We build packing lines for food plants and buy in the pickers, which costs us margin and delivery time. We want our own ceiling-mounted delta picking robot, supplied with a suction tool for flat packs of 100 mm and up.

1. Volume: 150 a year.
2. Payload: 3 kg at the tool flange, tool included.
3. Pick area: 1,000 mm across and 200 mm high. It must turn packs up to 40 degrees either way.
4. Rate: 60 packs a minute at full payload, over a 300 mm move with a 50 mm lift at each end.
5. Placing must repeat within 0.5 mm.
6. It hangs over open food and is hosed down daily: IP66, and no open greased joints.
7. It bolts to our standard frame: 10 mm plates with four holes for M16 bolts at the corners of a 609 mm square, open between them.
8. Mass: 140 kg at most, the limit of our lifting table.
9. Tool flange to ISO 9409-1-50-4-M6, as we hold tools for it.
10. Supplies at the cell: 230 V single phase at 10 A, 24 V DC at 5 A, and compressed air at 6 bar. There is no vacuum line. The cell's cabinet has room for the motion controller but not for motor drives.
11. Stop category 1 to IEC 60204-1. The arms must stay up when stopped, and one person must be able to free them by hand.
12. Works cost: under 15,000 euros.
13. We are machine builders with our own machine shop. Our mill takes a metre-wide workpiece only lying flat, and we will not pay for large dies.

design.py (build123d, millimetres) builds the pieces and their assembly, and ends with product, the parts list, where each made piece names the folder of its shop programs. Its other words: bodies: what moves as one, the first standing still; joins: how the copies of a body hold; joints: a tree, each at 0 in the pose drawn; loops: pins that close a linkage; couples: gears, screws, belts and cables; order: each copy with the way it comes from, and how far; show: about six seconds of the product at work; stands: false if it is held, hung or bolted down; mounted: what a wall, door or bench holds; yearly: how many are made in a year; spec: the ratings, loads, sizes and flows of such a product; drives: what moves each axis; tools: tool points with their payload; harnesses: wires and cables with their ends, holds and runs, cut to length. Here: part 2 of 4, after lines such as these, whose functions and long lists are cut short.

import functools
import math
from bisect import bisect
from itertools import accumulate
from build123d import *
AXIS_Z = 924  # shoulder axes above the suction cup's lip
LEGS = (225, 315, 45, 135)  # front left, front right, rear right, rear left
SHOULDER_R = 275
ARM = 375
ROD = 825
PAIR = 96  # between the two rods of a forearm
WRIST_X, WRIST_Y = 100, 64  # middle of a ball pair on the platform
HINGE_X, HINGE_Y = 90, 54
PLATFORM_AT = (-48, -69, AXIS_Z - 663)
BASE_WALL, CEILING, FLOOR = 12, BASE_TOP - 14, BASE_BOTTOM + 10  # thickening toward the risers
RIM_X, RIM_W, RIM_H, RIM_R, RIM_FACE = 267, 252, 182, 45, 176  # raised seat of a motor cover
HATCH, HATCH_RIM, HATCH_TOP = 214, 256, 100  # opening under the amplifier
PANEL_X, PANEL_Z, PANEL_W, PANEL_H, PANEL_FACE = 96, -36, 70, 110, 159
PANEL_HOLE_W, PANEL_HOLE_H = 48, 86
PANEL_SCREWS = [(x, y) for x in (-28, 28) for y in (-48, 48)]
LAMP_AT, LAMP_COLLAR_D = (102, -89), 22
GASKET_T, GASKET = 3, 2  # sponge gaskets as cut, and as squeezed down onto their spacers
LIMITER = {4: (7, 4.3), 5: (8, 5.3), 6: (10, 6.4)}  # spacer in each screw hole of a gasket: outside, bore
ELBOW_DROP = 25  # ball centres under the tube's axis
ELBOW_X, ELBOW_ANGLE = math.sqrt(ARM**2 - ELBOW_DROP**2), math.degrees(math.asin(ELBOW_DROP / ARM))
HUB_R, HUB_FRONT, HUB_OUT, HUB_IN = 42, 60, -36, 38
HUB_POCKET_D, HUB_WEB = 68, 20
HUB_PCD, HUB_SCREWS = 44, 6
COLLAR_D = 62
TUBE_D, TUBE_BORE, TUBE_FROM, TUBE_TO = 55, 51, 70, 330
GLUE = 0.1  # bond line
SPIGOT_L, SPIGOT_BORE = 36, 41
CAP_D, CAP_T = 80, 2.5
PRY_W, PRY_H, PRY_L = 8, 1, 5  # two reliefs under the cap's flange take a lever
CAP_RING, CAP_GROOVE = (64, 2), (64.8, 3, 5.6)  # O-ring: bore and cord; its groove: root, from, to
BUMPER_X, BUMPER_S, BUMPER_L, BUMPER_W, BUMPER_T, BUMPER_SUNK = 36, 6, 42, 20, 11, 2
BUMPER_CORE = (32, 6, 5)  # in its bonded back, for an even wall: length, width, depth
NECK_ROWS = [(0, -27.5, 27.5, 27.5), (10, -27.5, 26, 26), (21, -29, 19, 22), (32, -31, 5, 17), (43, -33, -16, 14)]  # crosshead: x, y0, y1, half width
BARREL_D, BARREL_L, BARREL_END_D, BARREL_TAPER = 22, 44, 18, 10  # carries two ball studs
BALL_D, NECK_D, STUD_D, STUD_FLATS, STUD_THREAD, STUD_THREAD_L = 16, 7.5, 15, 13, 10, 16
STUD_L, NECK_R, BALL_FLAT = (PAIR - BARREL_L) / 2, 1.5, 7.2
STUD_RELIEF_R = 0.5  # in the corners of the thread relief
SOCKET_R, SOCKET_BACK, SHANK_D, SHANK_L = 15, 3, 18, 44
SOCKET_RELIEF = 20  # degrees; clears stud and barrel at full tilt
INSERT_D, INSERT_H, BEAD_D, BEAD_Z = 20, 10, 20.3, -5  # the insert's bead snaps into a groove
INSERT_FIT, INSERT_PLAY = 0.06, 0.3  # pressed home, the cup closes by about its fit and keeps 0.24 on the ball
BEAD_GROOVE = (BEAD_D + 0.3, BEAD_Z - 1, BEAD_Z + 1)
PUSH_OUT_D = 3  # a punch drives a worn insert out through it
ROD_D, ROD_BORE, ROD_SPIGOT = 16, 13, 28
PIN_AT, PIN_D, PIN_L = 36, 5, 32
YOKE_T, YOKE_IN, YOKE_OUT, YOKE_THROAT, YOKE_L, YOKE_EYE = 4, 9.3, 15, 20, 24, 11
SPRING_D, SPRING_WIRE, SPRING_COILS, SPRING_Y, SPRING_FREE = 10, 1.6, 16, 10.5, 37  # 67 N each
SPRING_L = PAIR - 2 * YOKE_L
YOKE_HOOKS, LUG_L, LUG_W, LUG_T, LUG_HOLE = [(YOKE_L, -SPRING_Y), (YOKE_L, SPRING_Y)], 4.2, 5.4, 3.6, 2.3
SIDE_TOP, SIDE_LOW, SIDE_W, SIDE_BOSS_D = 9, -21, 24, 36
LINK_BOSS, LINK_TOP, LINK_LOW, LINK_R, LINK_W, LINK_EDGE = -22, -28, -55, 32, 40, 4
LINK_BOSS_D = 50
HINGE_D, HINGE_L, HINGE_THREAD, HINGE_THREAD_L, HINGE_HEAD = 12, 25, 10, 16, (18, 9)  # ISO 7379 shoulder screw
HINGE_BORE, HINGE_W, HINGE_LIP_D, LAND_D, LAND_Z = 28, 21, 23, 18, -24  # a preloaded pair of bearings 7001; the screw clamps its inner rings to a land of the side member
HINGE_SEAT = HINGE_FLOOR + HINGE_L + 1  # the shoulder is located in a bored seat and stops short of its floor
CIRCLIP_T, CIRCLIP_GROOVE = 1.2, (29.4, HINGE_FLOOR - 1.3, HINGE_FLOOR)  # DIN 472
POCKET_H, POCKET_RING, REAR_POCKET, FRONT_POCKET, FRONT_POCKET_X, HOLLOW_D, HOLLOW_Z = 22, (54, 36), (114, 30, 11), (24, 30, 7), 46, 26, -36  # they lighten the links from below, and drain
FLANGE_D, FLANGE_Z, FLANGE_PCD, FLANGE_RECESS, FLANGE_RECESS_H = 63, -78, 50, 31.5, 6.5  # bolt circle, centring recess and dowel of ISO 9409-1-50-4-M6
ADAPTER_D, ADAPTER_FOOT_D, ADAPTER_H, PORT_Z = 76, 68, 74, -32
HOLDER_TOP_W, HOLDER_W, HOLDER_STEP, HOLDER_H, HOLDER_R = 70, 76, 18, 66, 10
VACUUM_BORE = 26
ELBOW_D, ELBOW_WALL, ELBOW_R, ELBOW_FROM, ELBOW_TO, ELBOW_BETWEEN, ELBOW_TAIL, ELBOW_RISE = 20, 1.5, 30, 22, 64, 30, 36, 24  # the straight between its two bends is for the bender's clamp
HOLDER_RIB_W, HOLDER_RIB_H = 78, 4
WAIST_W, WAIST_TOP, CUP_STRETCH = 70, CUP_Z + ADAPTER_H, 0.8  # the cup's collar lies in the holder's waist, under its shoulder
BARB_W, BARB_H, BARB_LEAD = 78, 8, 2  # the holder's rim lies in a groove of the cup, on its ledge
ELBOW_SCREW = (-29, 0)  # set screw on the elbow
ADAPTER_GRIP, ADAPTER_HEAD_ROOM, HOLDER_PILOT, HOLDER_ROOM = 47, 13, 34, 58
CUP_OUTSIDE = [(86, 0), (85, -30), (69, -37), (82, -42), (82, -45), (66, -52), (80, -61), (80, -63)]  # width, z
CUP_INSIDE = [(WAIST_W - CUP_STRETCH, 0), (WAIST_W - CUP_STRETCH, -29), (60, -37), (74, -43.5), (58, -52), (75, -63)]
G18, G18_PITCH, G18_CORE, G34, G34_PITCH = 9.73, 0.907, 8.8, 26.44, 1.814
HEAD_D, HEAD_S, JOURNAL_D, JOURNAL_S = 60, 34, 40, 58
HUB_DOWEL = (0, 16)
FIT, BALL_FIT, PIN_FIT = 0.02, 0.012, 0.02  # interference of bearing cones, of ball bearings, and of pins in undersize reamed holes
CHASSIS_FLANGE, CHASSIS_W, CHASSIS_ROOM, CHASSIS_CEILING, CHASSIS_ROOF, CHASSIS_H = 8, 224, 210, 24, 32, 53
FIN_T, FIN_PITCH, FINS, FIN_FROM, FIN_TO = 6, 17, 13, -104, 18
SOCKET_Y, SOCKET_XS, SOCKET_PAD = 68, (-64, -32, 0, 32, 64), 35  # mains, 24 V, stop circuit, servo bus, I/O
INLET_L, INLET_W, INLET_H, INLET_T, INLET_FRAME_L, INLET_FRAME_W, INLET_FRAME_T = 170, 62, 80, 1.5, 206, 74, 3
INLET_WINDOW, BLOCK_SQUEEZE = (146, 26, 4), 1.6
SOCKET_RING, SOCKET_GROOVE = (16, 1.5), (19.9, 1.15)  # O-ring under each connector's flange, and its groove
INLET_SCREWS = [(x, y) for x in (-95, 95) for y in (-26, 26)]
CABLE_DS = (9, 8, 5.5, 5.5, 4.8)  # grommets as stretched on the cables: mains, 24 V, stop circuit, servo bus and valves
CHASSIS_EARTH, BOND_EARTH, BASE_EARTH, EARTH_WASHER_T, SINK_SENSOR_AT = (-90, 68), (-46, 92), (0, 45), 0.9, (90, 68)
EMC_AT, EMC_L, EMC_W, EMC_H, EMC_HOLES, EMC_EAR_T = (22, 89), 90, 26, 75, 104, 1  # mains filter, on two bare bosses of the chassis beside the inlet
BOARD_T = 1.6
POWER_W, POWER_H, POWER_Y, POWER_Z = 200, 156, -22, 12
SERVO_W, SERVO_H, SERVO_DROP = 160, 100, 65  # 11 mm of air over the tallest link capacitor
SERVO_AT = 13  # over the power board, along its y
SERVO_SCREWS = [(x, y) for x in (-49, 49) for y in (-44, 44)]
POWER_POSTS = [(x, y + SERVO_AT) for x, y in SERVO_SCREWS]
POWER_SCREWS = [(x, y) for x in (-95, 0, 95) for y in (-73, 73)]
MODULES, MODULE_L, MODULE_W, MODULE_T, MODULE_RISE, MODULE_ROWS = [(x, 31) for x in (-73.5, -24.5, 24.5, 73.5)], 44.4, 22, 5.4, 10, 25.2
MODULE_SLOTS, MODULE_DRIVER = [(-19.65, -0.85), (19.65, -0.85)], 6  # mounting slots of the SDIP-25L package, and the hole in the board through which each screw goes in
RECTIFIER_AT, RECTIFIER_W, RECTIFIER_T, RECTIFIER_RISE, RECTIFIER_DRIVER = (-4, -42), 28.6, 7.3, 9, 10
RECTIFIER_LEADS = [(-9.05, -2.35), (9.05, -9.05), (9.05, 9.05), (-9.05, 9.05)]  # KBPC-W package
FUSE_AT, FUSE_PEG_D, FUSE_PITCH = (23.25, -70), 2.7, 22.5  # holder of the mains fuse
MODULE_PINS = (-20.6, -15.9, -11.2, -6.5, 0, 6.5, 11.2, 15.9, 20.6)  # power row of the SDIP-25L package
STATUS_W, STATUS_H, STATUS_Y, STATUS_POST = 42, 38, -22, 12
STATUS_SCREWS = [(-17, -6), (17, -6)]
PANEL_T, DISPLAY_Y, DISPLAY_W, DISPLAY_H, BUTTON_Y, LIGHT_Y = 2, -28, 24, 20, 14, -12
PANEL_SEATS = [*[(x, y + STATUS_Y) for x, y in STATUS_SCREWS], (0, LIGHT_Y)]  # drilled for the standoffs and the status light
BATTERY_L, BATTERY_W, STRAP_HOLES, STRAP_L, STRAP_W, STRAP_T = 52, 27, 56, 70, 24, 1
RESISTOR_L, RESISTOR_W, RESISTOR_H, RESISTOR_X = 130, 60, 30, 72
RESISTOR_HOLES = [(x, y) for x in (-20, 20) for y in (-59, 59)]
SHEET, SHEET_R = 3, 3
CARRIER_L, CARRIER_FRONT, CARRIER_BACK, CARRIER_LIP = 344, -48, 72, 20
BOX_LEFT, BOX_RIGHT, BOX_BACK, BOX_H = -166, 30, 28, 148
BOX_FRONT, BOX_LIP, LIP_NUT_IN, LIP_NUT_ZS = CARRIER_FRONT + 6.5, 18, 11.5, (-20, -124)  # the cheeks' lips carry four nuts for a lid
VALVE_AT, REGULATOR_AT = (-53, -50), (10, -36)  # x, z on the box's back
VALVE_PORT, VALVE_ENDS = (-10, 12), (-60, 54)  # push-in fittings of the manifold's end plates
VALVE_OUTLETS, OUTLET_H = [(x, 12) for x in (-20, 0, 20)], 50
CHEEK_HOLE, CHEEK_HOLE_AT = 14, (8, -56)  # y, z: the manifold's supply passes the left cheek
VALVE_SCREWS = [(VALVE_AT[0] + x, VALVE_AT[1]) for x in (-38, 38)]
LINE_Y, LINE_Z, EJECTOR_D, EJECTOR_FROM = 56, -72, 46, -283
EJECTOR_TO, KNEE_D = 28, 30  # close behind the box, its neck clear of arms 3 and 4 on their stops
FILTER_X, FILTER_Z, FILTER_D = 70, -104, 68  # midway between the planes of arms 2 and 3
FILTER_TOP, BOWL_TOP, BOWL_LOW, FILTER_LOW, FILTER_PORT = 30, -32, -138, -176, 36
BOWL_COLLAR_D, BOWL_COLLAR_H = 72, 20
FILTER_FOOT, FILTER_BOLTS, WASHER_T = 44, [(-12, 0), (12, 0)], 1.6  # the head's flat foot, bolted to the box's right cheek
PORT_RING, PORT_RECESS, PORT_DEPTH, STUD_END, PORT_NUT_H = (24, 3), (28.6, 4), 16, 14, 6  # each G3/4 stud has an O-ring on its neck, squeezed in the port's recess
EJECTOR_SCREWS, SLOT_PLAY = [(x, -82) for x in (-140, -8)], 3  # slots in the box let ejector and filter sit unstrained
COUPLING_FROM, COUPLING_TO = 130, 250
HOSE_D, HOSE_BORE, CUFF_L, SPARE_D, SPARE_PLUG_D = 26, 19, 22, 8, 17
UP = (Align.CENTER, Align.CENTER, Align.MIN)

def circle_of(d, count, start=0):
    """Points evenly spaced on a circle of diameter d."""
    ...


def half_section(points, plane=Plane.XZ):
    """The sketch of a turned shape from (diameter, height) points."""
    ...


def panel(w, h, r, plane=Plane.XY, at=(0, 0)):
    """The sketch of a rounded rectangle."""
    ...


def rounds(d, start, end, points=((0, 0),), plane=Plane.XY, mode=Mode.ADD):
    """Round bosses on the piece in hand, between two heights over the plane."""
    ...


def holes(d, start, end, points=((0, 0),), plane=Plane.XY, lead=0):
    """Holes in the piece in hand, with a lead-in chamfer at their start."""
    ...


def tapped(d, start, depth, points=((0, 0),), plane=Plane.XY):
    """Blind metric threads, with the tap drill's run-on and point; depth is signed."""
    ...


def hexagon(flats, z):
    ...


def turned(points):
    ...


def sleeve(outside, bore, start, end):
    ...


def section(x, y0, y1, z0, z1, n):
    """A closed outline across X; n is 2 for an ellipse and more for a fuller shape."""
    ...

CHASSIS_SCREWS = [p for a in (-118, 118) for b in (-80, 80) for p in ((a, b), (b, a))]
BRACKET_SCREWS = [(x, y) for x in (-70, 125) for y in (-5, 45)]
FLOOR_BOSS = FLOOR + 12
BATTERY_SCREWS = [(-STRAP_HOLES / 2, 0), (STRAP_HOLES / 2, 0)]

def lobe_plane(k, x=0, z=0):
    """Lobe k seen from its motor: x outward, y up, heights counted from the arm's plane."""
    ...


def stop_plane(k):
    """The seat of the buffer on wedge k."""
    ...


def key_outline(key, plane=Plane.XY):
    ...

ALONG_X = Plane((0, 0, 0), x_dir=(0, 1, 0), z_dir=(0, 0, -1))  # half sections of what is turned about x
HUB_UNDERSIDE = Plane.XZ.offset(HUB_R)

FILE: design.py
def hub_casting(stock=0):
    with BuildPart() as hub:
        with BuildSketch(Plane.XY.offset(HUB_OUT)) as side:
            Circle(HUB_R)
            Rectangle(HUB_FRONT, 2 * HUB_R, align=(Align.MIN, Align.CENTER))
            fillet(side.vertices().group_by(Axis.X)[-1], 6)
        extrude(amount=HUB_IN - HUB_OUT)
        fillet(hub.edges().filter_by(Plane.XY), 2)
        spigot, end = TUBE_BORE - 2 * GLUE + 2 * stock, TUBE_FROM + SPIGOT_L
        revolve(half_section([(0, HUB_FRONT), (COLLAR_D + 6, HUB_FRONT), (COLLAR_D, HUB_FRONT + 3), (COLLAR_D, TUBE_FROM), (spigot, TUBE_FROM), (spigot, end), (0, end)], ALONG_X), Axis.X)
        holes(SPIGOT_BORE, end, HUB_R, plane=Plane.YZ)
        holes(HUB_POCKET_D - 2, HUB_OUT, HUB_WEB - stock)
    return hub.part


def make_arm_hub():
    with BuildPart() as hub:
        add(hub_casting())
        chamfer(hub.faces().sort_by(Axis.X)[-1].outer_wire().edges(), 0.5)
        holes(HUB_POCKET_D, HUB_OUT, HUB_OUT + 12, lead=1)
        holes(HEAD_D + 0.04, HUB_IN, HEAD_S, lead=0.5)
        holes(9, HEAD_S, HUB_WEB, circle_of(HUB_PCD, HUB_SCREWS))
        holes(6 + PIN_FIT, HEAD_S, HUB_WEB, [HUB_DOWEL])
        extrude(panel(BUMPER_L, BUMPER_W, 7, HUB_UNDERSIDE, (BUMPER_X, BUMPER_S)), -BUMPER_SUNK, mode=Mode.SUBTRACT)
    return hub.part


CAP_OUTSIDE = [(HUB_POCKET_D - 1, 10), (HUB_POCKET_D + 0.1, 8.5), (HUB_POCKET_D + 0.1, 0), (CAP_D, 0), (CAP_D, 1 - CAP_T), (CAP_D - 2, -CAP_T)]
CAP_INSIDE = [(58, 10), (58, 1)]
PRY_RELIEF, PRY_AT = (2 * PRY_L, PRY_W, 3), circle_of(CAP_D, 2)


def make_hub_cap():
    with BuildPart() as cap:
        revolve(half_section([*CAP_OUTSIDE, (0, -CAP_T), (0, 1), *CAP_INSIDE[::-1]]), Axis.Z)
        add(sleeve(CAP_D, *CAP_GROOVE), mode=Mode.SUBTRACT)
        for at in PRY_AT:
            extrude(panel(*PRY_RELIEF, at=at), -PRY_H, mode=Mode.SUBTRACT)
    return cap.part


def make_bumper():
    with BuildPart() as bumper:
        extrude(panel(BUMPER_L, BUMPER_W, 7), BUMPER_T, taper=2)
        fillet(bumper.edges().group_by(Axis.Z)[-1], 2.5)
        extrude(panel(*BUMPER_CORE[:2], 2), BUMPER_CORE[2], taper=2, mode=Mode.SUBTRACT)
    return bumper.part


def barrel(stock):
    half = [(BARREL_D, BARREL_L / 2 - BARREL_TAPER), (BARREL_END_D, BARREL_L / 2), *[(BARREL_END_D, BARREL_L / 2 + stock)] * bool(stock), (0, BARREL_L / 2 + stock)]
    return turned([*[(d, -z) for d, z in half[::-1]], *half])


def crosshead_core(past=0):
    """The hollow in the spigot"""
    with BuildPart() as core:
        revolve(half_section([(0, -SPIGOT_L - past), (SPIGOT_BORE, -SPIGOT_L - past), (SPIGOT_BORE, 4), (24, 18), (0, 18)], ALONG_X), Axis.X)
    return core.part


def crosshead_casting(stock=0):
    """x = 0 at the tube's end; the neck sweeps down to the barrel."""
    reach = ELBOW_X - TUBE_TO
    with BuildPart() as head:
        add(Solid.make_loft([section(x, y0, y1, -half, half, 2) for x, y0, y1, half in NECK_ROWS]))
        with Locations((reach, -ELBOW_DROP)):
            add(barrel(stock))
        rounds(TUBE_BORE - 2 * GLUE + 2 * stock, -SPIGOT_L, 0, plane=Plane.YZ)
        add(crosshead_core(), mode=Mode.SUBTRACT)
    return head.part


def make_crosshead():
    with BuildPart() as head:
        add(crosshead_casting())
        chamfer(head.faces().sort_by(Axis.X)[0].outer_wire().edges(), 0.5)
        holes(STUD_THREAD, -BARREL_L / 2, BARREL_L / 2, [(ELBOW_X - TUBE_TO, -ELBOW_DROP)])
    return head.part


# ---- Forearm
NECK_AT = -math.sqrt(BALL_D**2 - NECK_D**2) / 2
STUD_NECK = [(NECK_D, NECK_AT), (NECK_D, -11), (STUD_D, -21), (STUD_D, -STUD_L)]
STUD_SHANK = [(STUD_THREAD - 2, -STUD_L - STUD_THREAD_L), (STUD_THREAD, 1 - STUD_L - STUD_THREAD_L), (STUD_THREAD, -STUD_L - 3), (7.8, -STUD_L - 3), (7.8, -STUD_L)]


def make_ball_stud():
    with BuildPart() as stud:
        Sphere(BALL_D / 2)
        split(bisect_by=Plane.XY.offset(BALL_FLAT), keep=Keep.BOTTOM)
        revolve(half_section([(0, NECK_AT), *STUD_NECK, *STUD_SHANK[::-1], (0, -STUD_L - STUD_THREAD_L)]), Axis.Z)
        fillet(stud.edges().filter_by(GeomType.CIRCLE).filter_by_position(Axis.Z, NECK_AT - 0.01, NECK_AT + 0.01), NECK_R)
        fillet(stud.edges().filter_by(GeomType.CIRCLE).filter_by(lambda edge: abs(2 * edge.radius - STUD_SHANK[-1][0]) < 0.01), STUD_RELIEF_R)
        with Locations(*[(0, way * (STUD_FLATS / 2 + 2), -STUD_L) for way in (1, -1)]):
            Box(STUD_D, 4, 10, align=UP, mode=Mode.SUBTRACT)
    return stud.part


SOCKET_MOUTH = [(2 * SOCKET_R, 0), (2 * SOCKET_R + 26 / math.tan(math.radians(SOCKET_RELIEF)), 13)]


def socket_casting(stock=0):
    """The ball's centre is the origin; the rod leaves along x and the cup opens toward +z."""
    spigot, shoulder, end = ROD_BORE - 2 * GLUE + 2 * stock, SHANK_L + stock, SHANK_L + ROD_SPIGOT
    with BuildPart() as socket:
        with Locations((0, 0, -SOCKET_BACK)):
            Sphere(SOCKET_R, rotation=(0, 0, 180))
        revolve(half_section([(0, 8), (12, 8), (12, 17), (SHANK_D, 31), (SHANK_D, shoulder), (spigot, shoulder), (spigot, end - 1), (spigot - 2, end), (0, end)], ALONG_X), Axis.X)
        revolve(half_section([(0, 0), *SOCKET_MOUTH, (0, SOCKET_MOUTH[1][1])], Plane.YZ), Axis.Z, mode=Mode.SUBTRACT)
        holes(INSERT_D - 2 * stock, 0, stock - INSERT_H)
        holes(8, end, SHANK_L + 2, plane=Plane.YZ)
    return socket.part


def make_socket():
    with BuildPart() as socket:
        add(socket_casting())
        holes(INSERT_D, 0, -INSERT_H, lead=0.4)
        holes(*BEAD_GROOVE)
        holes(PUSH_OUT_D, -INSERT_H, -SOCKET_BACK - SOCKET_R - 1)
        holes(PIN_D - PIN_FIT, -SHANK_D, SHANK_D, [(PIN_AT, 0)], Plane.XZ)
    return socket.part


def make_insert():
    with BuildPart() as insert:
        seat = INSERT_D + INSERT_FIT
        revolve(half_section([(0, 0), (seat, 0), (seat, BEAD_Z + 1), (BEAD_D, BEAD_Z + 0.65), (BEAD_D, BEAD_Z - 0.65), (seat, BEAD_Z - 1), (seat, 3 - INSERT_H), (INSERT_D - 6, -INSERT_H), (0, -INSERT_H)]), Axis.Z)
        with Locations((0, 0, INSERT_PLAY / 2)):  # the springs bed the ball in the cup's floor
            Sphere((BALL_D + INSERT_PLAY) / 2, mode=Mode.SUBTRACT)
    return insert.part


def make_yoke():
    """A horseshoe on the socket's pin (y); two springs hook into its lugs."""
    with BuildPart() as yoke:
        with BuildSketch() as plan:
            Rectangle(YOKE_L, 2 * YOKE_OUT - 1, align=(Align.MIN, Align.CENTER))
            SlotOverall(2 * YOKE_THROAT, 2 * YOKE_IN + 1, mode=Mode.SUBTRACT)
        extrude(plan.sketch, YOKE_T / 2, both=True)
        for way in (1, -1):
            eye = [(PIN_D, YOKE_IN), (YOKE_EYE, YOKE_IN + 0.15), (YOKE_EYE, YOKE_OUT - 0.15), (PIN_D, YOKE_OUT)]
            revolve(half_section([(d, way * y) for d, y in eye], Plane.XY), Axis.Y)
        with BuildSketch() as lugs:
            with Locations(*YOKE_HOOKS):
                SlotOverall(2 * LUG_L, LUG_W)
        extrude(lugs.sketch, LUG_T / 2, both=True)
        holes(LUG_HOLE, -YOKE_T, YOKE_T, YOKE_HOOKS)
        holes(PIN_D + 0.2, -YOKE_OUT, YOKE_OUT, plane=Plane.XZ)
    return yoke.part


def make_spring():
    with BuildPart() as spring:
        with BuildSketch():
            Circle(SPRING_D / 2)
            Circle(SPRING_D / 2 - SPRING_WIRE, mode=Mode.SUBTRACT)
        extrude(amount=SPRING_L)
    return spring.part


# ---- Platform
SIDE_HINGES = [(0, HINGE_Y), (0, -HINGE_Y)]
LINK_HINGES = [(HINGE_X, 0), (-HINGE_X, 0)]
FRONT_POCKETS = [(FRONT_POCKET_X, 0), (-FRONT_POCKET_X, 0)]
FLANGE_SCREWS = circle_of(FLANGE_PCD, 4, 45)
FLANGE_DOWEL = (FLANGE_PCD / 2, 0)


def barrel_plane(way):
    """Across the barrel at one end of a side member."""
    return Plane((WRIST_X - HINGE_X, way * WRIST_Y, 0), x_dir=(0, 0, 1), z_dir=(1, -way, 0))


def side_casting(stock=0):
    with BuildPart() as side:
        with BuildSketch():
            SlotCenterToCenter(2 * HINGE_Y + 8, SIDE_W, rotation=90)
        extrude(amount=SIDE_TOP, both=True)
        fillet(side.edges().filter_by(Plane.XY), 4)
        with Locations(*SIDE_HINGES):
            add(turned([(0, LAND_Z - stock), (SIDE_BOSS_D, LAND_Z - stock), (SIDE_BOSS_D, 5), (SIDE_BOSS_D - 12, SIDE_TOP + 2.5), (0, SIDE_TOP + 2.5)]))
        with Locations(barrel_plane(1), barrel_plane(-1)):
            add(barrel(stock))
    return side.part


def make_side_member():
    with BuildPart() as side:
        add(side_casting())
        with Locations(*SIDE_HINGES):
            add(sleeve(SIDE_BOSS_D + 2, LAND_D, LAND_Z, SIDE_LOW), mode=Mode.SUBTRACT)
        holes(HINGE_D, LAND_Z, HINGE_SEAT, SIDE_HINGES, lead=0.3)
        tapped(HINGE_THREAD, HINGE_SEAT, HINGE_THREAD_L + 2.5, SIDE_HINGES)
        for way in (1, -1):
            holes(STUD_THREAD, -BARREL_L / 2, BARREL_L / 2, plane=barrel_plane(way))
    return side.part


def link_plan(middle):
    with BuildSketch(Plane.XY.offset(LINK_LOW)) as plan:
        Rectangle(2 * HINGE_X, LINK_W)
        with Locations(*LINK_HINGES):
            Circle(LINK_R)
        if middle:
            Circle(FLANGE_D / 2 + LINK_EDGE + 1)
        fillet(plan.vertices().filter_by(lambda v: abs(abs(v.Y) - LINK_W / 2) < 0.01), 22)
    return plan.sketch


def link_body(middle):
    with BuildPart() as link:
        extrude(link_plan(middle), LINK_TOP - LINK_LOW)
        fillet(link.edges().filter_by(Plane.XY), LINK_EDGE)
        rounds(LINK_BOSS_D, LINK_TOP, LINK_BOSS, LINK_HINGES + [(0, 0)] * middle)
        holes(HINGE_LIP_D, LINK_BOSS, LAND_Z, LINK_HINGES)
        holes(HINGE_BORE - BALL_FIT, LINK_LOW, LAND_Z, LINK_HINGES, lead=0.5)
        holes(*CIRCLIP_GROOVE, LINK_HINGES)
        with Locations(*LINK_HINGES):
            add(sleeve(*POCKET_RING, LINK_LOW, LINK_LOW + POCKET_H), mode=Mode.SUBTRACT)
    return link.part


def make_rear_link():
    with BuildPart() as link:
        add(link_body(False))
        extrude(panel(*REAR_POCKET, Plane.XY.offset(LINK_LOW)), POCKET_H, mode=Mode.SUBTRACT)
    return link.part


def make_flange_link():
    with BuildPart() as link:
        add(link_body(True))
        rounds(FLANGE_D, LINK_LOW, FLANGE_Z)
        chamfer(link.edges().group_by(Axis.Z)[0], 0.5)
        holes(FLANGE_RECESS, FLANGE_Z, FLANGE_Z + FLANGE_RECESS_H, lead=0.4)
        holes(HOLLOW_D, FLANGE_Z, HOLLOW_Z)
        for at in FRONT_POCKETS:
            extrude(panel(*FRONT_POCKET, Plane.XY.offset(LINK_LOW), at), POCKET_H, mode=Mode.SUBTRACT)
        tapped(6, FLANGE_Z, 14, FLANGE_SCREWS)
        holes(6 - PIN_FIT, FLANGE_Z, FLANGE_Z + 10, [FLANGE_DOWEL])
        holes(G18_CORE, LINK_BOSS, FLANGE_Z)  # blow-off air
        holes(G18, LINK_BOSS, LINK_BOSS - 9)
    return link.part


# ---- Suction tool
HOLDER_SCREWS = circle_of(FLANGE_PCD, 4)
ADAPTER_OUTSIDE = [(FLANGE_RECESS - 0.7, FLANGE_RECESS_H - 1.5), (FLANGE_RECESS - 0.1, FLANGE_RECESS_H - 1.8), (FLANGE_RECESS - 0.1, 0), (ADAPTER_D - 2, 0), (ADAPTER_D, -1), (ADAPTER_D, -50), (ADAPTER_FOOT_D, -60),
                   (ADAPTER_FOOT_D, -ADAPTER_H), (HOLDER_PILOT - 0.1, -ADAPTER_H), (HOLDER_PILOT - 0.1, -ADAPTER_H - 2.7), (HOLDER_PILOT - 0.7, -ADAPTER_H - 3)]


def make_tool_adapter():
    with BuildPart() as adapter:
        revolve(half_section([(VACUUM_BORE, ADAPTER_OUTSIDE[0][1]), *ADAPTER_OUTSIDE, (VACUUM_BORE, -ADAPTER_H - 3)]), Axis.Z)
        holes(6.6, 3, -ADAPTER_H, FLANGE_SCREWS)
        holes(ADAPTER_HEAD_ROOM, -ADAPTER_H, -ADAPTER_GRIP, FLANGE_SCREWS)
        holes(6.1, 0, -8, [FLANGE_DOWEL])
        tapped(5, -ADAPTER_H, 14, HOLDER_SCREWS)
        holes(5, 0, PORT_Z, [ELBOW_SCREW])
        holes(ELBOW_D - 0.08, -ADAPTER_D / 2, -ELBOW_FROM, [(0, PORT_Z)], Plane.YZ)
        holes(ELBOW_D - 2 * ELBOW_WALL, -ELBOW_FROM, 0, [(0, PORT_Z)], Plane.YZ)
    return adapter.part


def cup_square(w):
    """Width, depth and corner radius of a level of the cup."""
    return w, w, HOLDER_R + (w - HOLDER_W) / 4


def holder_rim(less=0):
    with BuildPart() as rim:
        extrude(panel(*cup_square(BARB_W - less), Plane.XY.offset(-HOLDER_H)), BARB_H)
        chamfer(rim.edges().group_by(Axis.Z)[0], BARB_LEAD - less / 2)
    return rim.part


def make_cup_holder():
    with BuildPart() as holder:
        extrude(panel(HOLDER_TOP_W, HOLDER_TOP_W, HOLDER_R), -HOLDER_STEP)
        extrude(panel(*cup_square(HOLDER_RIB_W), Plane.XY.offset(-HOLDER_STEP)), -HOLDER_RIB_H)
        extrude(panel(*cup_square(HOLDER_W), Plane.XY.offset(-HOLDER_STEP)), HOLDER_STEP + WAIST_TOP)
        extrude(panel(*cup_square(WAIST_W), Plane.XY.offset(WAIST_TOP)), -HOLDER_H - WAIST_TOP)
        add(holder_rim())
        extrude(panel(HOLDER_ROOM, HOLDER_ROOM, HOLDER_R, Plane.XY.offset(-HOLDER_STEP)), -HOLDER_H, mode=Mode.SUBTRACT)
        holes(HOLDER_PILOT, 0, -4.5, lead=0.4)
        holes(VACUUM_BORE, 0, -HOLDER_STEP)
        holes(5.5, 0, -HOLDER_STEP, FLANGE_SCREWS)
    return holder.part


def square_loft(rows):
    """A body through rounded squares (width, z) whose corner radii grow with their width."""
    with BuildPart() as body:
        loft([panel(*cup_square(w), Plane.XY.offset(z)) for w, z in rows], ruled=True)
    return body.part


def make_suction_cup():
    groove = holder_rim(CUP_STRETCH)
    with BuildPart() as cup:
        add(square_loft(CUP_OUTSIDE))
        add(square_loft(CUP_INSIDE), mode=Mode.SUBTRACT)
        with Locations((0, 0, -WAIST_TOP)):
            add(groove, mode=Mode.SUBTRACT)
    return cup.part


TAIL_WAY = Vector(1, 0, 0).rotate(Axis.Y, -ELBOW_RISE)
ELBOW_MOUTH = Plane(Vector(-ELBOW_TO - ELBOW_R, -2 * ELBOW_R - ELBOW_BETWEEN) + TAIL_WAY * (ELBOW_R + ELBOW_TAIL), x_dir=(0, -1, 0), z_dir=TAIL_WAY)


def make_hose_elbow():
    with BuildPart() as elbow:
        with BuildLine() as path:
            out = Line((-ELBOW_FROM, 0), (-ELBOW_TO, 0))
            first = JernArc(out @ 1, out % 1, ELBOW_R, 90)
            across = Line(first @ 1, first @ 1 + (first % 1) * ELBOW_BETWEEN)
            second = TangentArc(across @ 1, ELBOW_MOUTH.offset(-ELBOW_TAIL).origin, tangent=first % 1)
            Line(second @ 1, ELBOW_MOUTH.origin)
        with BuildSketch(Plane.YZ.offset(-ELBOW_FROM)):
            Circle(ELBOW_D / 2)
            Circle(ELBOW_D / 2 - ELBOW_WALL, mode=Mode.SUBTRACT)
        sweep(path=path.wire())
    return elbow.part


# ---- Amplifier
def under_chassis(points):
    """Points of the power board, which hangs face down, in the chassis."""
    return [(x, POWER_Y - y) for x, y in points]


MODULE_SCREWS = [(x + dx, y + dy) for x, y in MODULES for dx, dy in MODULE_SLOTS]
SOCKETS = [(x, SOCKET_Y) for x in SOCKET_XS]
INLET_HOLES = [(x, SOCKET_Y + y) for x, y in INLET_SCREWS]
EMC_EARS = [(-EMC_HOLES / 2, 0), (EMC_HOLES / 2, 0)]
CHASSIS_BOSSES = [*under_chassis(POWER_SCREWS + POWER_POSTS), CHASSIS_EARTH, BOND_EARTH, SINK_SENSOR_AT, *[(EMC_AT[0] + x, EMC_AT[1]) for x, _ in EMC_EARS]]
MODULE_PAD = (204, MODULE_W + 2, 4, under_chassis([(0, MODULES[0][1])])[0])
RECTIFIER_PAD = (RECTIFIER_W + 2, RECTIFIER_W + 2, 4, under_chassis([RECTIFIER_AT])[0])
COOLING_PADS = ((MODULE_PAD, MODULE_RISE), (RECTIFIER_PAD, RECTIFIER_RISE))


def chassis_casting(stock=0):
    with BuildPart() as chassis:
        rim = panel(HATCH_RIM - 2, HATCH_RIM - 2, 15)
        extrude(rim, CHASSIS_FLANGE, taper=3)
        if stock:
            extrude(rim, -stock, taper=-3)
        extrude(panel(CHASSIS_W, CHASSIS_W, 14, Plane.XY.offset(CHASSIS_FLANGE)), CHASSIS_ROOF - CHASSIS_FLANGE, taper=3)
        fillet(chassis.edges().group_by(Axis.Z)[-1], 3)
        for k in range(FINS):
            fin = panel(FIN_T, FIN_TO - FIN_FROM, 2.5, Plane.XY.offset(CHASSIS_ROOF), ((k - FINS // 2) * FIN_PITCH, (FIN_FROM + FIN_TO) / 2))
            extrude(fin, CHASSIS_H - CHASSIS_ROOF, taper=2.5)
        extrude(panel(INLET_FRAME_L + 2, INLET_FRAME_W + 2, 9, Plane.XY.offset(CHASSIS_ROOF), (0, SOCKET_Y)), SOCKET_PAD + stock - CHASSIS_ROOF, taper=3)
        extrude(panel(CHASSIS_ROOM - 2, CHASSIS_ROOM - 2, 7, Plane.XY.offset(CHASSIS_CEILING)), -CHASSIS_CEILING - 5, taper=-3, mode=Mode.SUBTRACT)
        for (*size, at), rise in COOLING_PADS:
            extrude(panel(*size, Plane.XY.offset(CHASSIS_CEILING), at), POWER_Z + rise - CHASSIS_CEILING - stock, taper=3)
        with BuildSketch(Plane.XY.offset(CHASSIS_CEILING)) as bosses:
            with Locations(*CHASSIS_BOSSES):
                Circle(5)
        extrude(bosses.sketch, POWER_Z - CHASSIS_CEILING - stock, taper=3)
    return chassis.part


def make_chassis():
    with BuildPart() as chassis:
        add(chassis_casting())
        holes(5.5, 0, CHASSIS_FLANGE, CHASSIS_SCREWS)
        holes(16, SOCKET_PAD, CHASSIS_CEILING, SOCKETS)
        tapped(4, SOCKET_PAD, -6, INLET_HOLES)
        tapped(4, POWER_Z, 10, CHASSIS_BOSSES)
        tapped(3, POWER_Z + MODULE_RISE, 6, under_chassis(MODULE_SCREWS))
        tapped(4, POWER_Z + RECTIFIER_RISE, 7, under_chassis([RECTIFIER_AT]))
    return chassis.part


def flat_piece(w, h, r, thick, hole=0, points=(), window=None):
    with BuildPart() as piece:
        with BuildSketch():
            RectangleRounded(w, h, r)
            if window:
                RectangleRounded(*window, mode=Mode.SUBTRACT)
            if hole:
                with Locations(*points):
                    Circle(hole / 2, mode=Mode.SUBTRACT)
        extrude(amount=thick)
    return piece.part


INLET_ROOM = (INLET_L - 8, INLET_W - 8, 4)


def make_chassis_gasket():
    return flat_piece(HATCH_RIM - 2, HATCH_RIM - 2, 15, GASKET_T, LIMITER[5][0], CHASSIS_SCREWS, (HATCH, HATCH, 14))


def make_inlet_gasket():
    return flat_piece(INLET_FRAME_L, INLET_FRAME_W, 8, GASKET_T, LIMITER[4][0], INLET_SCREWS, INLET_ROOM)


def make_inlet_frame():
    return flat_piece(INLET_FRAME_L, INLET_FRAME_W, 8, INLET_FRAME_T, 4.5, INLET_SCREWS, INLET_ROOM)


def folded(points, thick, radius, plane):
    """The edge view of a bent sheet whose middle runs through the points."""
    with BuildSketch(plane) as edge_view:
        with BuildLine():
            FilletPolyline(*points, radius=radius + thick / 2)
            offset(amount=thick / 2, kind=Kind.ARC)
        make_face()
        for tip, next_to in ((points[0], points[1]), (points[-1], points[-2])):
            with Locations(Vector(tip) + (Vector(tip) - Vector(next_to)).normalized() * thick):
                Rectangle(2 * thick, 2 * thick, mode=Mode.SUBTRACT)
    return edge_view.sketch


INLET_X, INLET_INSIDE = (INLET_L - INLET_T) / 2, INLET_W - 2 * INLET_T
INLET_ENDS = [(-INLET_X, INLET_H), (-INLET_X, INLET_T / 2), (INLET_X, INLET_T / 2), (INLET_X, INLET_H)]


def make_inlet_box():
    """Roof and both ends; the two long walls lie on its edges and are welded all round."""
    with BuildPart() as box:
        extrude(folded(INLET_ENDS, INLET_T, INLET_T, Plane.XZ), INLET_INSIDE / 2, both=True)
        extrude(panel(*INLET_WINDOW), INLET_T, mode=Mode.SUBTRACT)
    return box.part


def make_inlet_wall():
    with BuildPart() as wall:
        with BuildSketch() as outline:
            Rectangle(INLET_L, INLET_H, align=(Align.CENTER, Align.MIN))
            fillet(outline.vertices().group_by(Axis.Y)[-1], 2 * INLET_T)
        extrude(amount=INLET_T)
    return wall.part


def make_sealing_block():
    with BuildPart() as block:
        extrude(panel(INLET_WINDOW[0] + 10, INLET_WINDOW[1] + 10, 8), 5)
        extrude(panel(INLET_WINDOW[0] + 2 * BLOCK_SQUEEZE, INLET_WINDOW[1] + 2 * BLOCK_SQUEEZE, INLET_WINDOW[2] + BLOCK_SQUEEZE), -6)
        for x, d in zip(SOCKET_XS, CABLE_DS):
            holes(d, 5, -6, [(x, 0)])
    return block.part

def connector_flange():
    """The foot of an IEC 61076-2 M12 connector: an M16 x 1.5 mounting thread, and a hexagon with an O-ring's groove."""
    with BuildPart() as flange:
        extrude(hexagon(22, 0), 4)
        holes(SOCKET_GROOVE[0], 0, SOCKET_GROOVE[1])
        rounds(16, -10, SOCKET_GROOVE[1])
    return flange.part


def make_panel_socket(contacts):
    """Female, with its contacts at the given points."""
    with BuildPart() as socket:
        add(connector_flange())
        rounds(15, 4, 15)
        holes(12, 15, 6)
        rounds(8, 6, 15)
        holes(1, 15, 8, contacts)
    return socket.part


def make_panel_inlet(contacts):
    """Male, so that the supply's cord has no bare pins."""
    with BuildPart() as inlet:
        add(connector_flange())
        rounds(12, 4, 15)
        holes(9.5, 15, 6)
        rounds(1.5, 6, 13, contacts)
    return inlet.part


def make_power_board():
    with BuildPart() as board:
        add(flat_piece(POWER_W, POWER_H, 4, BOARD_T, 4.3, POWER_SCREWS + POWER_POSTS))
        holes(1.5, 0, BOARD_T, [(x + pin, y + MODULE_ROWS / 2) for x, y in MODULES for pin in MODULE_PINS])
        holes(MODULE_DRIVER, 0, BOARD_T, MODULE_SCREWS)
        holes(RECTIFIER_DRIVER, 0, BOARD_T, [RECTIFIER_AT])
        holes(FUSE_PEG_D, 0, BOARD_T, [FUSE_AT])
    return board.part


def make_servo_board():
    return flat_piece(SERVO_W, SERVO_H, 4, BOARD_T, 4.3, SERVO_SCREWS)


def make_status_board():
    return flat_piece(STATUS_W, STATUS_H, 6, BOARD_T, 3.2, STATUS_SCREWS)


def make_power_module():
    """Its cooling face lies on z = 0; two rows of leads reach the board."""
    with BuildPart() as module:
        Box(MODULE_L, MODULE_W, MODULE_T, align=UP)
        with Locations((0, 0, 3)):
            Box(42, MODULE_ROWS + 0.6, 0.6)
        with GridLocations(0, MODULE_ROWS, 1, 2):
            with Locations((0, 0, 3)):
                Box(42, 0.6, MODULE_RISE - 3, align=UP)
        holes(3.4, 0, MODULE_T, MODULE_SLOTS)
    return module.part


def make_rectifier():
    """Its cooling face lies on z = 0; four leads reach the board."""
    with BuildPart() as rectifier:
        extrude(panel(RECTIFIER_W, RECTIFIER_W, 3), RECTIFIER_T)
        rounds(2, RECTIFIER_T, RECTIFIER_RISE, RECTIFIER_LEADS)
        holes(5, 0, RECTIFIER_T)
    return rectifier.part


def make_mains_filter():
    """A steel can, earthed through its two ears."""
    with BuildPart() as can:
        add(flat_piece(EMC_HOLES + 10, EMC_W, 5, EMC_EAR_T, 4.5, EMC_EARS))
        extrude(panel(EMC_L, EMC_W, 3), EMC_H)
        fillet(can.edges().group_by(Axis.Z)[-1], 2)
    return can.part


def make_sink_sensor():
    with BuildPart() as sensor:
        extrude(hexagon(7, 0), 5)
        rounds(4, -6, 0)
    return sensor.part


def make_board_post():
    with BuildPart() as post:
        extrude(hexagon(7, 0), SERVO_DROP)
        rounds(4, -8, 0)
        holes(4, SERVO_DROP, SERVO_DROP - 10)
    return post.part


# ---- Status panel, lamp, battery and mounts
def make_panel_plate():
    with BuildPart() as plate:
        add(flat_piece(PANEL_W, PANEL_H, 4, PANEL_T, 4.5, PANEL_SCREWS))
        extrude(panel(DISPLAY_W, DISPLAY_H, 2, at=(0, DISPLAY_Y)), PANEL_T, mode=Mode.SUBTRACT)
        holes(16.2, 0, PANEL_T, [(0, BUTTON_Y)])
        holes(4.2, 0, PANEL_T, PANEL_SEATS)
    return plate.part


def make_panel_gasket():
    return flat_piece(PANEL_W, PANEL_H, 4, GASKET_T, LIMITER[4][0], PANEL_SCREWS, (PANEL_HOLE_W, PANEL_HOLE_H, 9))


def make_blind_standoff():
    return turned([(0, 0), (4.24, 0), (4.24, PANEL_T), (4.2, PANEL_T), (4.2, STATUS_POST), (3, STATUS_POST), (3, STATUS_POST - 6.5), (0, STATUS_POST - 6.5)])


def make_display_window():
    return flat_piece(DISPLAY_W + 6, DISPLAY_H + 6, 3, 0.5)


def make_status_light():
    """It carries the light of the status board's LED through the plate."""
    with BuildPart() as pipe:
        revolve(half_section([(0, 2 - STATUS_POST), (3, 2 - STATUS_POST), (3, -4), (4, -3), (4, 0), (7, 0), (7, 3), (0, 3)]), Axis.Z)
        fillet(pipe.edges().filter_by(GeomType.CIRCLE).sort_by(Axis.Z)[-1], 2.5)
    return pipe.part


def make_brake_button():
    return turned([(0, -24), (16, -24), (16, 0), (20, 0), (19, 3), (13, 3), (13, 5), (10, 6), (0, 6)])


def make_panel_nut(high):
    with BuildPart() as nut:
        extrude(hexagon(19, 0), high)
        holes(16, 0, high)
    return nut.part


def make_lamp():
    with BuildPart() as lamp:
        revolve(half_section([(0, 20), (16, 20), (16, 0), (LAMP_COLLAR_D, 0), (LAMP_COLLAR_D, -2.5), (19, -2.5), (19, -11), (0, -11)]), Axis.Z)
        fillet(lamp.edges().filter_by(GeomType.CIRCLE).sort_by(Axis.Z)[0], 8)
    return lamp.part


def make_battery():
    with BuildPart() as battery:
        extrude(panel(BATTERY_W, BATTERY_W, 6, Plane.XZ, (0, BATTERY_W / 2)), BATTERY_L / 2, both=True)
    return battery.part


STRAP_X, STRAP_RISE = BATTERY_W / 2 + 1, BATTERY_W - (FLOOR_BOSS - FLOOR) + GASKET  # squeezes a foam pad onto the battery
STRAP_PATH = [(x, z + STRAP_T / 2) for x, z in ((-STRAP_L / 2, 0), (-STRAP_X, 0), (-STRAP_X, STRAP_RISE), (STRAP_X, STRAP_RISE), (STRAP_X, 0), (STRAP_L / 2, 0))]


def make_battery_strap():
    with BuildPart() as strap:
        extrude(folded(STRAP_PATH, STRAP_T, STRAP_T, Plane.XZ), STRAP_W / 2, both=True)
        holes(4.5, 0, STRAP_T, BATTERY_SCREWS)
    return strap.part


def make_braking_resistor():
    with BuildPart() as resistor:
        add(flat_piece(RESISTOR_W, RESISTOR_L, 5, 2, 4.5, RESISTOR_HOLES))
        Box(RESISTOR_W, RESISTOR_L - 25, RESISTOR_H, align=UP)
    return resistor.part


def make_tie_mount():
    with BuildPart() as mount:
        extrude(panel(14, 24, 3, at=(0, -5)), 3)
        with Locations((0, -11, 3)):
            Box(14, 10, 5, align=UP)
            Box(6, 10, 2.5, align=UP, mode=Mode.SUBTRACT)
        holes(4.5, 0, 3)
    return mount.part


SPACER = [(42, 24), (44, 23), (44, 1), (42, 0)]


def make_mounting_spacer():
    with BuildPart() as spacer:
        revolve(half_section([(17.5, SPACER[0][1]), *SPACER, (17.5, 0)]), Axis.Z)
    return spacer.part


# ---- Vacuum unit
CARRIER_PATH = [(CARRIER_FRONT, -SHEET / 2), (CARRIER_BACK, -SHEET / 2), (CARRIER_BACK, -CARRIER_LIP)]
BOX_PATH = [(BOX_LEFT + BOX_LIP, BOX_FRONT), (BOX_LEFT, BOX_FRONT), (BOX_LEFT, BOX_BACK + SHEET / 2), (BOX_RIGHT, BOX_BACK + SHEET / 2), (BOX_RIGHT, BOX_FRONT), (BOX_RIGHT - BOX_LIP, BOX_FRONT)]
LIP_NUTS, LIP_HOLE = [(x, z) for x in (BOX_LEFT + LIP_NUT_IN, BOX_RIGHT - LIP_NUT_IN) for z in LIP_NUT_ZS], 5.4
BOX_HOLES, CHEEK_SLOTS = [*VALVE_SCREWS, REGULATOR_AT], [(y, FILTER_Z + z) for y, z in FILTER_BOLTS]


def slots(d, points, plane=Plane.XY):
    with BuildSketch(plane) as sketch:
        with Locations(*points):
            SlotCenterToCenter(SLOT_PLAY, d)
    return sketch.sketch


def make_vacuum_carrier():
    with BuildPart() as carrier:
        extrude(folded(CARRIER_PATH, SHEET, SHEET_R, Plane.YZ), CARRIER_L / 2, both=True)
        holes(9, 0, -SHEET, BRACKET_SCREWS)
    return carrier.part


def make_valve_box():
    with BuildPart() as box:
        extrude(folded(BOX_PATH, SHEET, SHEET_R, Plane.XY.offset(-SHEET)), BOX_H, dir=(0, 0, -1))
        holes(5.5, -BOX_BACK, -BOX_BACK - SHEET, BOX_HOLES, Plane.XZ)
        holes(LIP_HOLE, -BOX_FRONT - SHEET, SHEET - BOX_FRONT, LIP_NUTS, Plane.XZ)
        holes(CHEEK_HOLE, BOX_LEFT - SHEET, BOX_LEFT + SHEET, [CHEEK_HOLE_AT], Plane.YZ)
        extrude(slots(5.5, EJECTOR_SCREWS, Plane.XZ.offset(-BOX_BACK)), -SHEET, mode=Mode.SUBTRACT)
        extrude(slots(6.6, CHEEK_SLOTS, Plane.YZ.offset(BOX_RIGHT)), SHEET, both=True, mode=Mode.SUBTRACT)
    return box.part


def make_cheek_grommet():
    half = [(CHEEK_HOLE, SHEET / 2), (CHEEK_HOLE + 3, SHEET / 2), (CHEEK_HOLE + 1, SHEET / 2 + 2), (9, SHEET / 2 + 2)]
    return turned([*[(d, -z) for d, z in half[::-1]], *half])


def make_lip_nut():
    return turned([(4, -2.2), (LIP_HOLE + 0.04, -2.2), (LIP_HOLE + 0.04, 0), (8, 0), (8, 1.7), (7.4, 2), (4, 2)])


def make_valve_block():
    """Manifold with three solenoid valves; its back lies on z = 0."""
    with BuildPart() as block:
        extrude(panel(90, 38, 2), 24)
        with GridLocations(20, 0, 3, 1):
            with Locations((0, 2, 24)):
                Box(15, 42, 18, align=UP)
        rounds(12, *VALVE_ENDS, [VALVE_PORT], Plane.YZ)
        rounds(12, 42, OUTLET_H - 2, VALVE_OUTLETS)
        rounds(14, OUTLET_H - 2, OUTLET_H, VALVE_OUTLETS)  # release collars of the push-in outlets
        rounds(7, 24, 26, [(x, y) for x in (-38, 38) for y in (-12, 12)])  # screw heads
        holes(5, 0, 12, [(x - VALVE_AT[0], 0) for x, _ in VALVE_SCREWS])
    return block.part


def make_valve_coil():
    with BuildPart() as coil:
        extrude(panel(13, 56, 2, Plane.XY.offset(25), (0, -47)), 16)
    return coil.part


def make_regulator():
    with BuildPart() as regulator:
        extrude(panel(28, 34, 4), 36)
        rounds(10.04, 36, 50)
        holes(5, 0, 12)
    return regulator.part


def make_regulator_knob():
    return turned([(0, 50), (10, 50), (10, 36), (27, 36), (25, 60), (21, 62), (0, 62)])


EJECTOR_PORT = Plane((LINE_Z - FILTER_Z, FILTER_PORT - LINE_Y, FILTER_X), x_dir=(1, 0, 0), z_dir=(0, -1, 0))
EJECTOR_FEET, FOOT_H = [(LINE_Z - z, x) for x, z in EJECTOR_SCREWS], LINE_Y - BOX_BACK - SHEET
FOOT_THREAD = (5, FOOT_H, FOOT_H - 11)


def port_stud(start):
    """ISO 228 G3/4, with a neck for its O-ring just inside the port's mouth, which lies on z = 0."""
    return [*[(G34, start), (G34, 0)] * bool(start), (PORT_RING[0], 0), (PORT_RING[0], PORT_RECESS[1]), (G34, PORT_RECESS[1]), (G34, STUD_END)]


def make_ejector():
    """z runs along the vacuum line; two feet stand toward the valve box, and a neck slants down to the knee of the suction port"""
    start, knee, reach = Vector(0, 0, EJECTOR_TO - 16), Vector(LINE_Z - FILTER_Z, 0, FILTER_X), FILTER_PORT - LINE_Y
    neck = Plane(start, x_dir=(0, 1, 0), z_dir=knee - start)
    with BuildPart() as ejector:
        revolve(half_section([(0, EJECTOR_FROM), (EJECTOR_D - 4, EJECTOR_FROM), (EJECTOR_D, EJECTOR_FROM + 2), (EJECTOR_D, EJECTOR_TO - 2), (EJECTOR_D - 4, EJECTOR_TO), (0, EJECTOR_TO)]), Axis.Z)
        rounds(HOSE_D, 0, (knee - start).length, plane=neck)
        with Locations(knee):
            Sphere(KNEE_D / 2, rotation=(90, 0, 0))
        add(EJECTOR_PORT.location * turned([(0, reach), *port_stud(reach), (0, STUD_END)]))
        rounds(22, 0, FOOT_H, EJECTOR_FEET, Plane.XZ)
        holes(G34, EJECTOR_FROM, EJECTOR_FROM + PORT_DEPTH)
        holes(HOSE_BORE, EJECTOR_FROM, start.Z)
        with Locations(start, knee):
            Sphere(HOSE_BORE / 2 + 1.5, rotation=(90, 0, 0), mode=Mode.SUBTRACT)
        holes(HOSE_BORE, 0, (knee - start).length, plane=neck)
        holes(HOSE_BORE, STUD_END, reach, plane=EJECTOR_PORT)
        holes(*FOOT_THREAD, EJECTOR_FEET, Plane.XZ)
    return ejector.part


def make_port_nut():
    with BuildPart() as nut:
        extrude(hexagon(32, 0), -PORT_NUT_H)
        holes(G34, 0, -PORT_NUT_H)
    return nut.part


def make_exhaust_nipple():
    with BuildPart() as nipple:
        rounds(G34, 0, 13)
        extrude(hexagon(32, 0), -16)
        rounds(ELBOW_D, -40, -16)
        holes(ELBOW_D - 2 * ELBOW_WALL, -40, 13)
    return nipple.part


FILTER_PORTS = ((Plane.ZX, FILTER_PORT), (Plane.YZ, COUPLING_FROM - FILTER_X))  # to the ejector behind it, and to the hose
FILTER_SOLE = Plane.YZ.offset(BOX_RIGHT + SHEET / 2 - FILTER_X)


def make_filter_head():
    with BuildPart() as head:
        revolve(half_section([(0, FILTER_TOP), (FILTER_D - 6, FILTER_TOP), (FILTER_D, FILTER_TOP - 3), (FILTER_D, BOWL_TOP), (FILTER_D - 10, BOWL_TOP), (FILTER_D - 10, -20), (36, -20), (36, 15), (0, 15)]), Axis.Z)
        for plane, mouth in FILTER_PORTS:
            rounds(38, 22, mouth, plane=plane)
            holes(PORT_RECESS[0], mouth, mouth - PORT_RECESS[1], plane=plane)
            holes(G34, mouth, mouth - PORT_DEPTH, plane=plane)
            holes(HOSE_BORE, mouth, 0, plane=plane)
        extrude(panel(FILTER_FOOT, FILTER_FOOT, 4, FILTER_SOLE, (0, 2)), 16)
        holes(6, 0, 14, FILTER_BOLTS, FILTER_SOLE)
    return head.part


def make_filter_bowl():
    collar = [(BOWL_COLLAR_D, BOWL_TOP), (BOWL_COLLAR_D, BOWL_TOP - BOWL_COLLAR_H), (FILTER_D, BOWL_TOP - BOWL_COLLAR_H - 2)]
    return turned([(FILTER_D - 8, BOWL_TOP), *collar, (FILTER_D, BOWL_LOW), (FILTER_D - 8, BOWL_LOW)])


def make_filter_seal():
    return sleeve(FILTER_D - 8, FILTER_D - 14, BOWL_TOP - 28, BOWL_TOP - 24)


def make_filter_element():
    return turned([(36, -20), (44, -20), (44, BOWL_LOW + 12), (0, BOWL_LOW + 12), (0, BOWL_LOW + 16), (36, BOWL_LOW + 16)])


def make_filter_cap():
    outline = [(-8, 0), (10, 0), (10, -4), (6, -4), (6, -16), (0, -16), (0, -20), (3, -20)]
    return turned([*[(FILTER_D + d, BOWL_LOW + z) for d, z in outline], (FILTER_D + 3, FILTER_LOW + 4), (FILTER_D - 4, FILTER_LOW), (0, FILTER_LOW), (0, FILTER_LOW + 5), (FILTER_D - 8, FILTER_LOW + 5)])


def make_hose_coupling():
    long = COUPLING_TO - COUPLING_FROM
    with BuildPart() as coupling:
        revolve(half_section([(19, -STUD_END), *[(d, -z) for d, z in port_stud(0)[::-1]], (G34, 0), (G34, 12), (46, 12), (46, 23), (43, 23), (43, 27), (46, 27), (44, long - 17), (41, long - 17), (41, long - 13), (44, long - 13), (42, long), (19, long)]), Axis.Z)
        extrude(hexagon(36, 0), 12)
        holes(19, 0, 12)
    return coupling.part


def make_air_fitting():
    with BuildPart() as fitting:
        rounds(G18, -6, 0)
        extrude(hexagon(13, 0), 6)
        rounds(11, 6, 14)
        holes(4, -6, 14)
    return fitting.part


def beside(tube, held):
    return (tube + held) / 2 + 1


def make_strap(tube, held, wide=30, thick=2):
    """Wound round a tube, at the origin, and round what it holds beside it along x."""
    apart, a, b = beside(tube, held), tube / 2 + thick - 0.1, held / 2 + thick - 0.1
    with BuildPart() as strap:
        with BuildSketch() as plan:
            Circle(tube / 2 + thick)
            with Locations((apart, 0)):
                Circle(held / 2 + thick)
            Polygon((0, -a), (apart, -b), (apart, b), (0, a), align=None)
            Circle(tube / 2, mode=Mode.SUBTRACT)
            with Locations((apart, 0)):
                Circle(held / 2, mode=Mode.SUBTRACT)
        extrude(plan.sketch, wide / 2, both=True)
    return strap.part


def make_line_coupling():
    """Shut while it is parked."""
    return turned([(0, -24), (12, -24), (12, -17), (SPARE_PLUG_D, -17), (SPARE_PLUG_D, 22), (11, 22), (11, 32), (8, 34), (8, 37), (11, 39), (8, 46), (0, 46)])


# ---- Standard parts
def make_cap_screw(d, length):
    """ISO 4762."""
    with BuildPart() as screw:
        head, key = {3: (5.5, 2.5), 4: (7, 3), 5: (8.5, 4), 6: (10, 5), 8: (13, 6), 12: (18, 10)}[d]
        revolve(half_section([(0, -length), (d - 1, -length), (d, 0.5 - length), (d, 0), (head, 0), (head, 0.9 * d), (0.9 * head, d), (0, d)]), Axis.Z)
        extrude(hexagon(key, d), -0.55 * d, mode=Mode.SUBTRACT)
    return screw.part


def make_hex_bolt(d, length):
    """ISO 4017."""
    with BuildPart() as bolt:
        flats, high = {4: (7, 2.8), 6: (10, 4), 8: (13, 5.3), 16: (24, 10)}[d]
        extrude(hexagon(flats, 0), high)
        revolve(half_section([(0, -length), (d - 1, -length), (d, 0.5 - length), (d, 0), (0, 0)]), Axis.Z)
    return bolt.part


def make_set_screw():
    """ISO 4026, M5 x 12."""
    with BuildPart() as screw:
        revolve(half_section([(0, -12), (3.8, -12), (5, -11.4), (5, 0), (0, 0)]), Axis.Z)
        extrude(hexagon(2.5, 0), -3, mode=Mode.SUBTRACT)
    return screw.part


def make_hose_clip():
    with BuildPart() as clip:
        with BuildSketch():
            Circle(HOSE_D / 2 + 0.7)
            with Locations((0, HOSE_D / 2 + 1.5)):
                RectangleRounded(7, 4, 1)
            Circle(HOSE_D / 2 + 0.1, mode=Mode.SUBTRACT)
        extrude(amount=3.5, both=True)
    return clip.part


def make_shoulder_screw():
    """ISO 7379; the shoulder ends on z = 0 and the thread points up."""
    head, high = HINGE_HEAD
    with BuildPart() as screw:
        tip = [(0, HINGE_THREAD_L), (HINGE_THREAD - 1, HINGE_THREAD_L), (HINGE_THREAD, HINGE_THREAD_L - 0.5), (HINGE_THREAD, 0)]
        revolve(half_section([*tip, (HINGE_D - 0.02, 0), (HINGE_D - 0.02, -HINGE_L), (head, -HINGE_L), (head, -HINGE_L - high), (0, -HINGE_L - high)]), Axis.Z)
        extrude(hexagon(6, -HINGE_L - high), 5, mode=Mode.SUBTRACT)
    return screw.part


def hinge_rings(half):
    return turned([*half, *[(d, HINGE_W - z) for d, z in half[::-1]]])


def make_hinge_inner_rings():
    """Both inner rings of a matched pair with their spacer"""
    return hinge_rings([(HINGE_D, 0.3), (HINGE_D + 0.6, 0), (LAND_D, 0), (LAND_D, 2), (LAND_D - 2, 4)])


def make_hinge_outer_rings():
    """Both outer rings with their spacer, balls and seals"""
    return hinge_rings([(LAND_D - 2, 4), (LAND_D + 0.1, 1.9), (LAND_D + 0.1, 0.4), (HINGE_LIP_D, 0.4), (HINGE_LIP_D, 0), (HINGE_BORE - 0.6, 0), (HINGE_BORE, 0.3)])


def make_circlip():
    """DIN 472, as it lies in its groove."""
    eyes = circle_of(25.2, 1, 22) + circle_of(25.2, 1, -22)
    with BuildPart() as clip:
        with BuildSketch():
            Circle(CIRCLIP_GROOVE[0] / 2)
            with Locations((0.6, 0)):
                Circle(12.4, mode=Mode.SUBTRACT)
            with Locations(*eyes):
                Circle(2)
                Circle(1, mode=Mode.SUBTRACT)
            Rectangle(HINGE_BORE, 6, align=(Align.MIN, Align.CENTER), mode=Mode.SUBTRACT)
        extrude(amount=CIRCLIP_T)
    return clip.part


def make_dowel(d, length):
    """ISO 2338, m6."""
    return turned([(0, 0), (d - 1, 0), (d, 0.6), (d, length - 0.6), (d - 1, length), (0, length)])


def make_key(key):
    with BuildPart() as piece:
        extrude(key_outline(key), key[1])
    return piece.part


def make_bearing_ring(size, inner):
    bore, outside, wide = size
    split = bore + 0.32 * (outside - bore)
    if inner:
        return turned([(bore + 1.2, 0), (split, 0), (split, wide), (bore + 1.2, wide), (bore, wide - 0.6), (bore, 0.6)])
    return turned([(split + 0.1, 0), (outside - 0.6, 0), (outside, 0.3), (outside, wide - 0.3), (outside - 0.6, wide), (split + 0.1, wide)])


def make_o_ring(bore, cord):
    with BuildPart() as ring:
        Torus((bore + cord) / 2, cord / 2)
    return ring.part


# ---- Kinematics and places
def leg(i):
    return Pos(0, 0, AXIS_Z) * Rot(0, 0, LEGS[i])


def point(place, *at):
    return (place * Pos(*at)).position


def way(place, *along):
    return point(place, *along) - place.position


def wrist(i, platform=PLATFORM_AT, turn=0):
    """The middle of leg i's ball pair on the platform."""
    out = way(leg(i), 1, 0, 0)
    sx, sy = math.copysign(1, out.X), math.copysign(1, out.Y)
    return Vector(platform) + Vector(sx * HINGE_X, 0).rotate(Axis.Z, turn) + Vector(sx * (WRIST_X - HINGE_X), sy * WRIST_Y)


def shoulder_angle(i, platform=PLATFORM_AT, turn=0):
    d = point(leg(i).inverse(), *wrist(i, platform, turn)) - Vector(SHOULDER_R, 0)
    return math.degrees(math.atan2(-d.Z, d.X) - math.acos((d.length**2 + ARM**2 - ROD**2) / (2 * ARM * math.hypot(d.X, d.Z))))


def ball(i, side, end):
    """A ball's centre: side -1 or 1 along the shoulder axis, end 0 at the elbow and 1 at the platform."""
    return (wrist(i) if end else point(ARMS[i], ELBOW_X, -ELBOW_DROP, 0)) + ACROSS[i] * (side * PAIR / 2)


def socket_place(i, side, end):
    along, inward = (ball(i, side, 1 - end) - ball(i, side, end)) / ROD, ACROSS[i] * -side
    return Plane(ball(i, side, end), x_dir=along, z_dir=inward - along * inward.dot(along)).location


def yoke_place(i, side, end):
    socket, inward = socket_place(i, side, end), ACROSS[i] * -side
    return Plane(point(socket, PIN_AT, 0, 0), x_dir=inward, z_dir=inward.cross(way(socket, 0, 1, 0))).location


FLIP = Rot(180, 0, 0)
SQUEEZED = Pos(0, 0, (GASKET - GASKET_T) / 2)
BASE = leg(1)
ACROSS = [way(leg(i), 0, 1, 0) for i in range(4)]
DRIVES = [leg(i) * Pos(SHOULDER_R, 0, 0) * Rot(90, 0, 0) for i in range(4)]
STOPS = [leg(i) * stop_plane(0).location for i in range(4)]
RIMS = [drive * Pos(RIM_X - SHOULDER_R, 0, RIM_FACE) for drive in DRIVES]
ARMS = [DRIVES[i] * Rot(0, 0, ELBOW_ANGLE - shoulder_angle(i)) for i in range(4)]
RODS = [(i, side) for i in range(4) for side in (-1, 1)]
ENDS = [(i, side, end) for i, side in RODS for end in (0, 1)]
BARS = [(i, end) for i in range(4) for end in (0, 1)]
PLATFORM = Pos(*PLATFORM_AT)
SIDES = [PLATFORM * Pos(-HINGE_X, 0) * Rot(0, 0, 180), PLATFORM * Pos(HINGE_X, 0)]
HINGES = [PLATFORM * Pos(x * HINGE_X, y * HINGE_Y) for y in (-1, 1) for x in (-1, 1)]
TOOL = PLATFORM * Pos(0, -HINGE_Y, FLANGE_Z)
HOLDER = TOOL * Pos(0, 0, -ADAPTER_H) * Rot(0, 0, 45)

CHASSIS = BASE * Pos(0, 0, HATCH_TOP + GASKET)
POWER = CHASSIS * Pos(0, POWER_Y, POWER_Z) * FLIP
SERVO = POWER * Pos(0, SERVO_AT, BOARD_T + SERVO_DROP)
INLET = CHASSIS * Pos(0, SOCKET_Y, SOCKET_PAD)
EMC = CHASSIS * Pos(*EMC_AT, POWER_Z) * FLIP
PANEL = BASE * lobe_plane(0, PANEL_X, PANEL_Z).location * Pos(0, 0, PANEL_FACE + GASKET)
STATUS = PANEL * Pos(0, STATUS_Y, PANEL_T - STATUS_POST - BOARD_T)
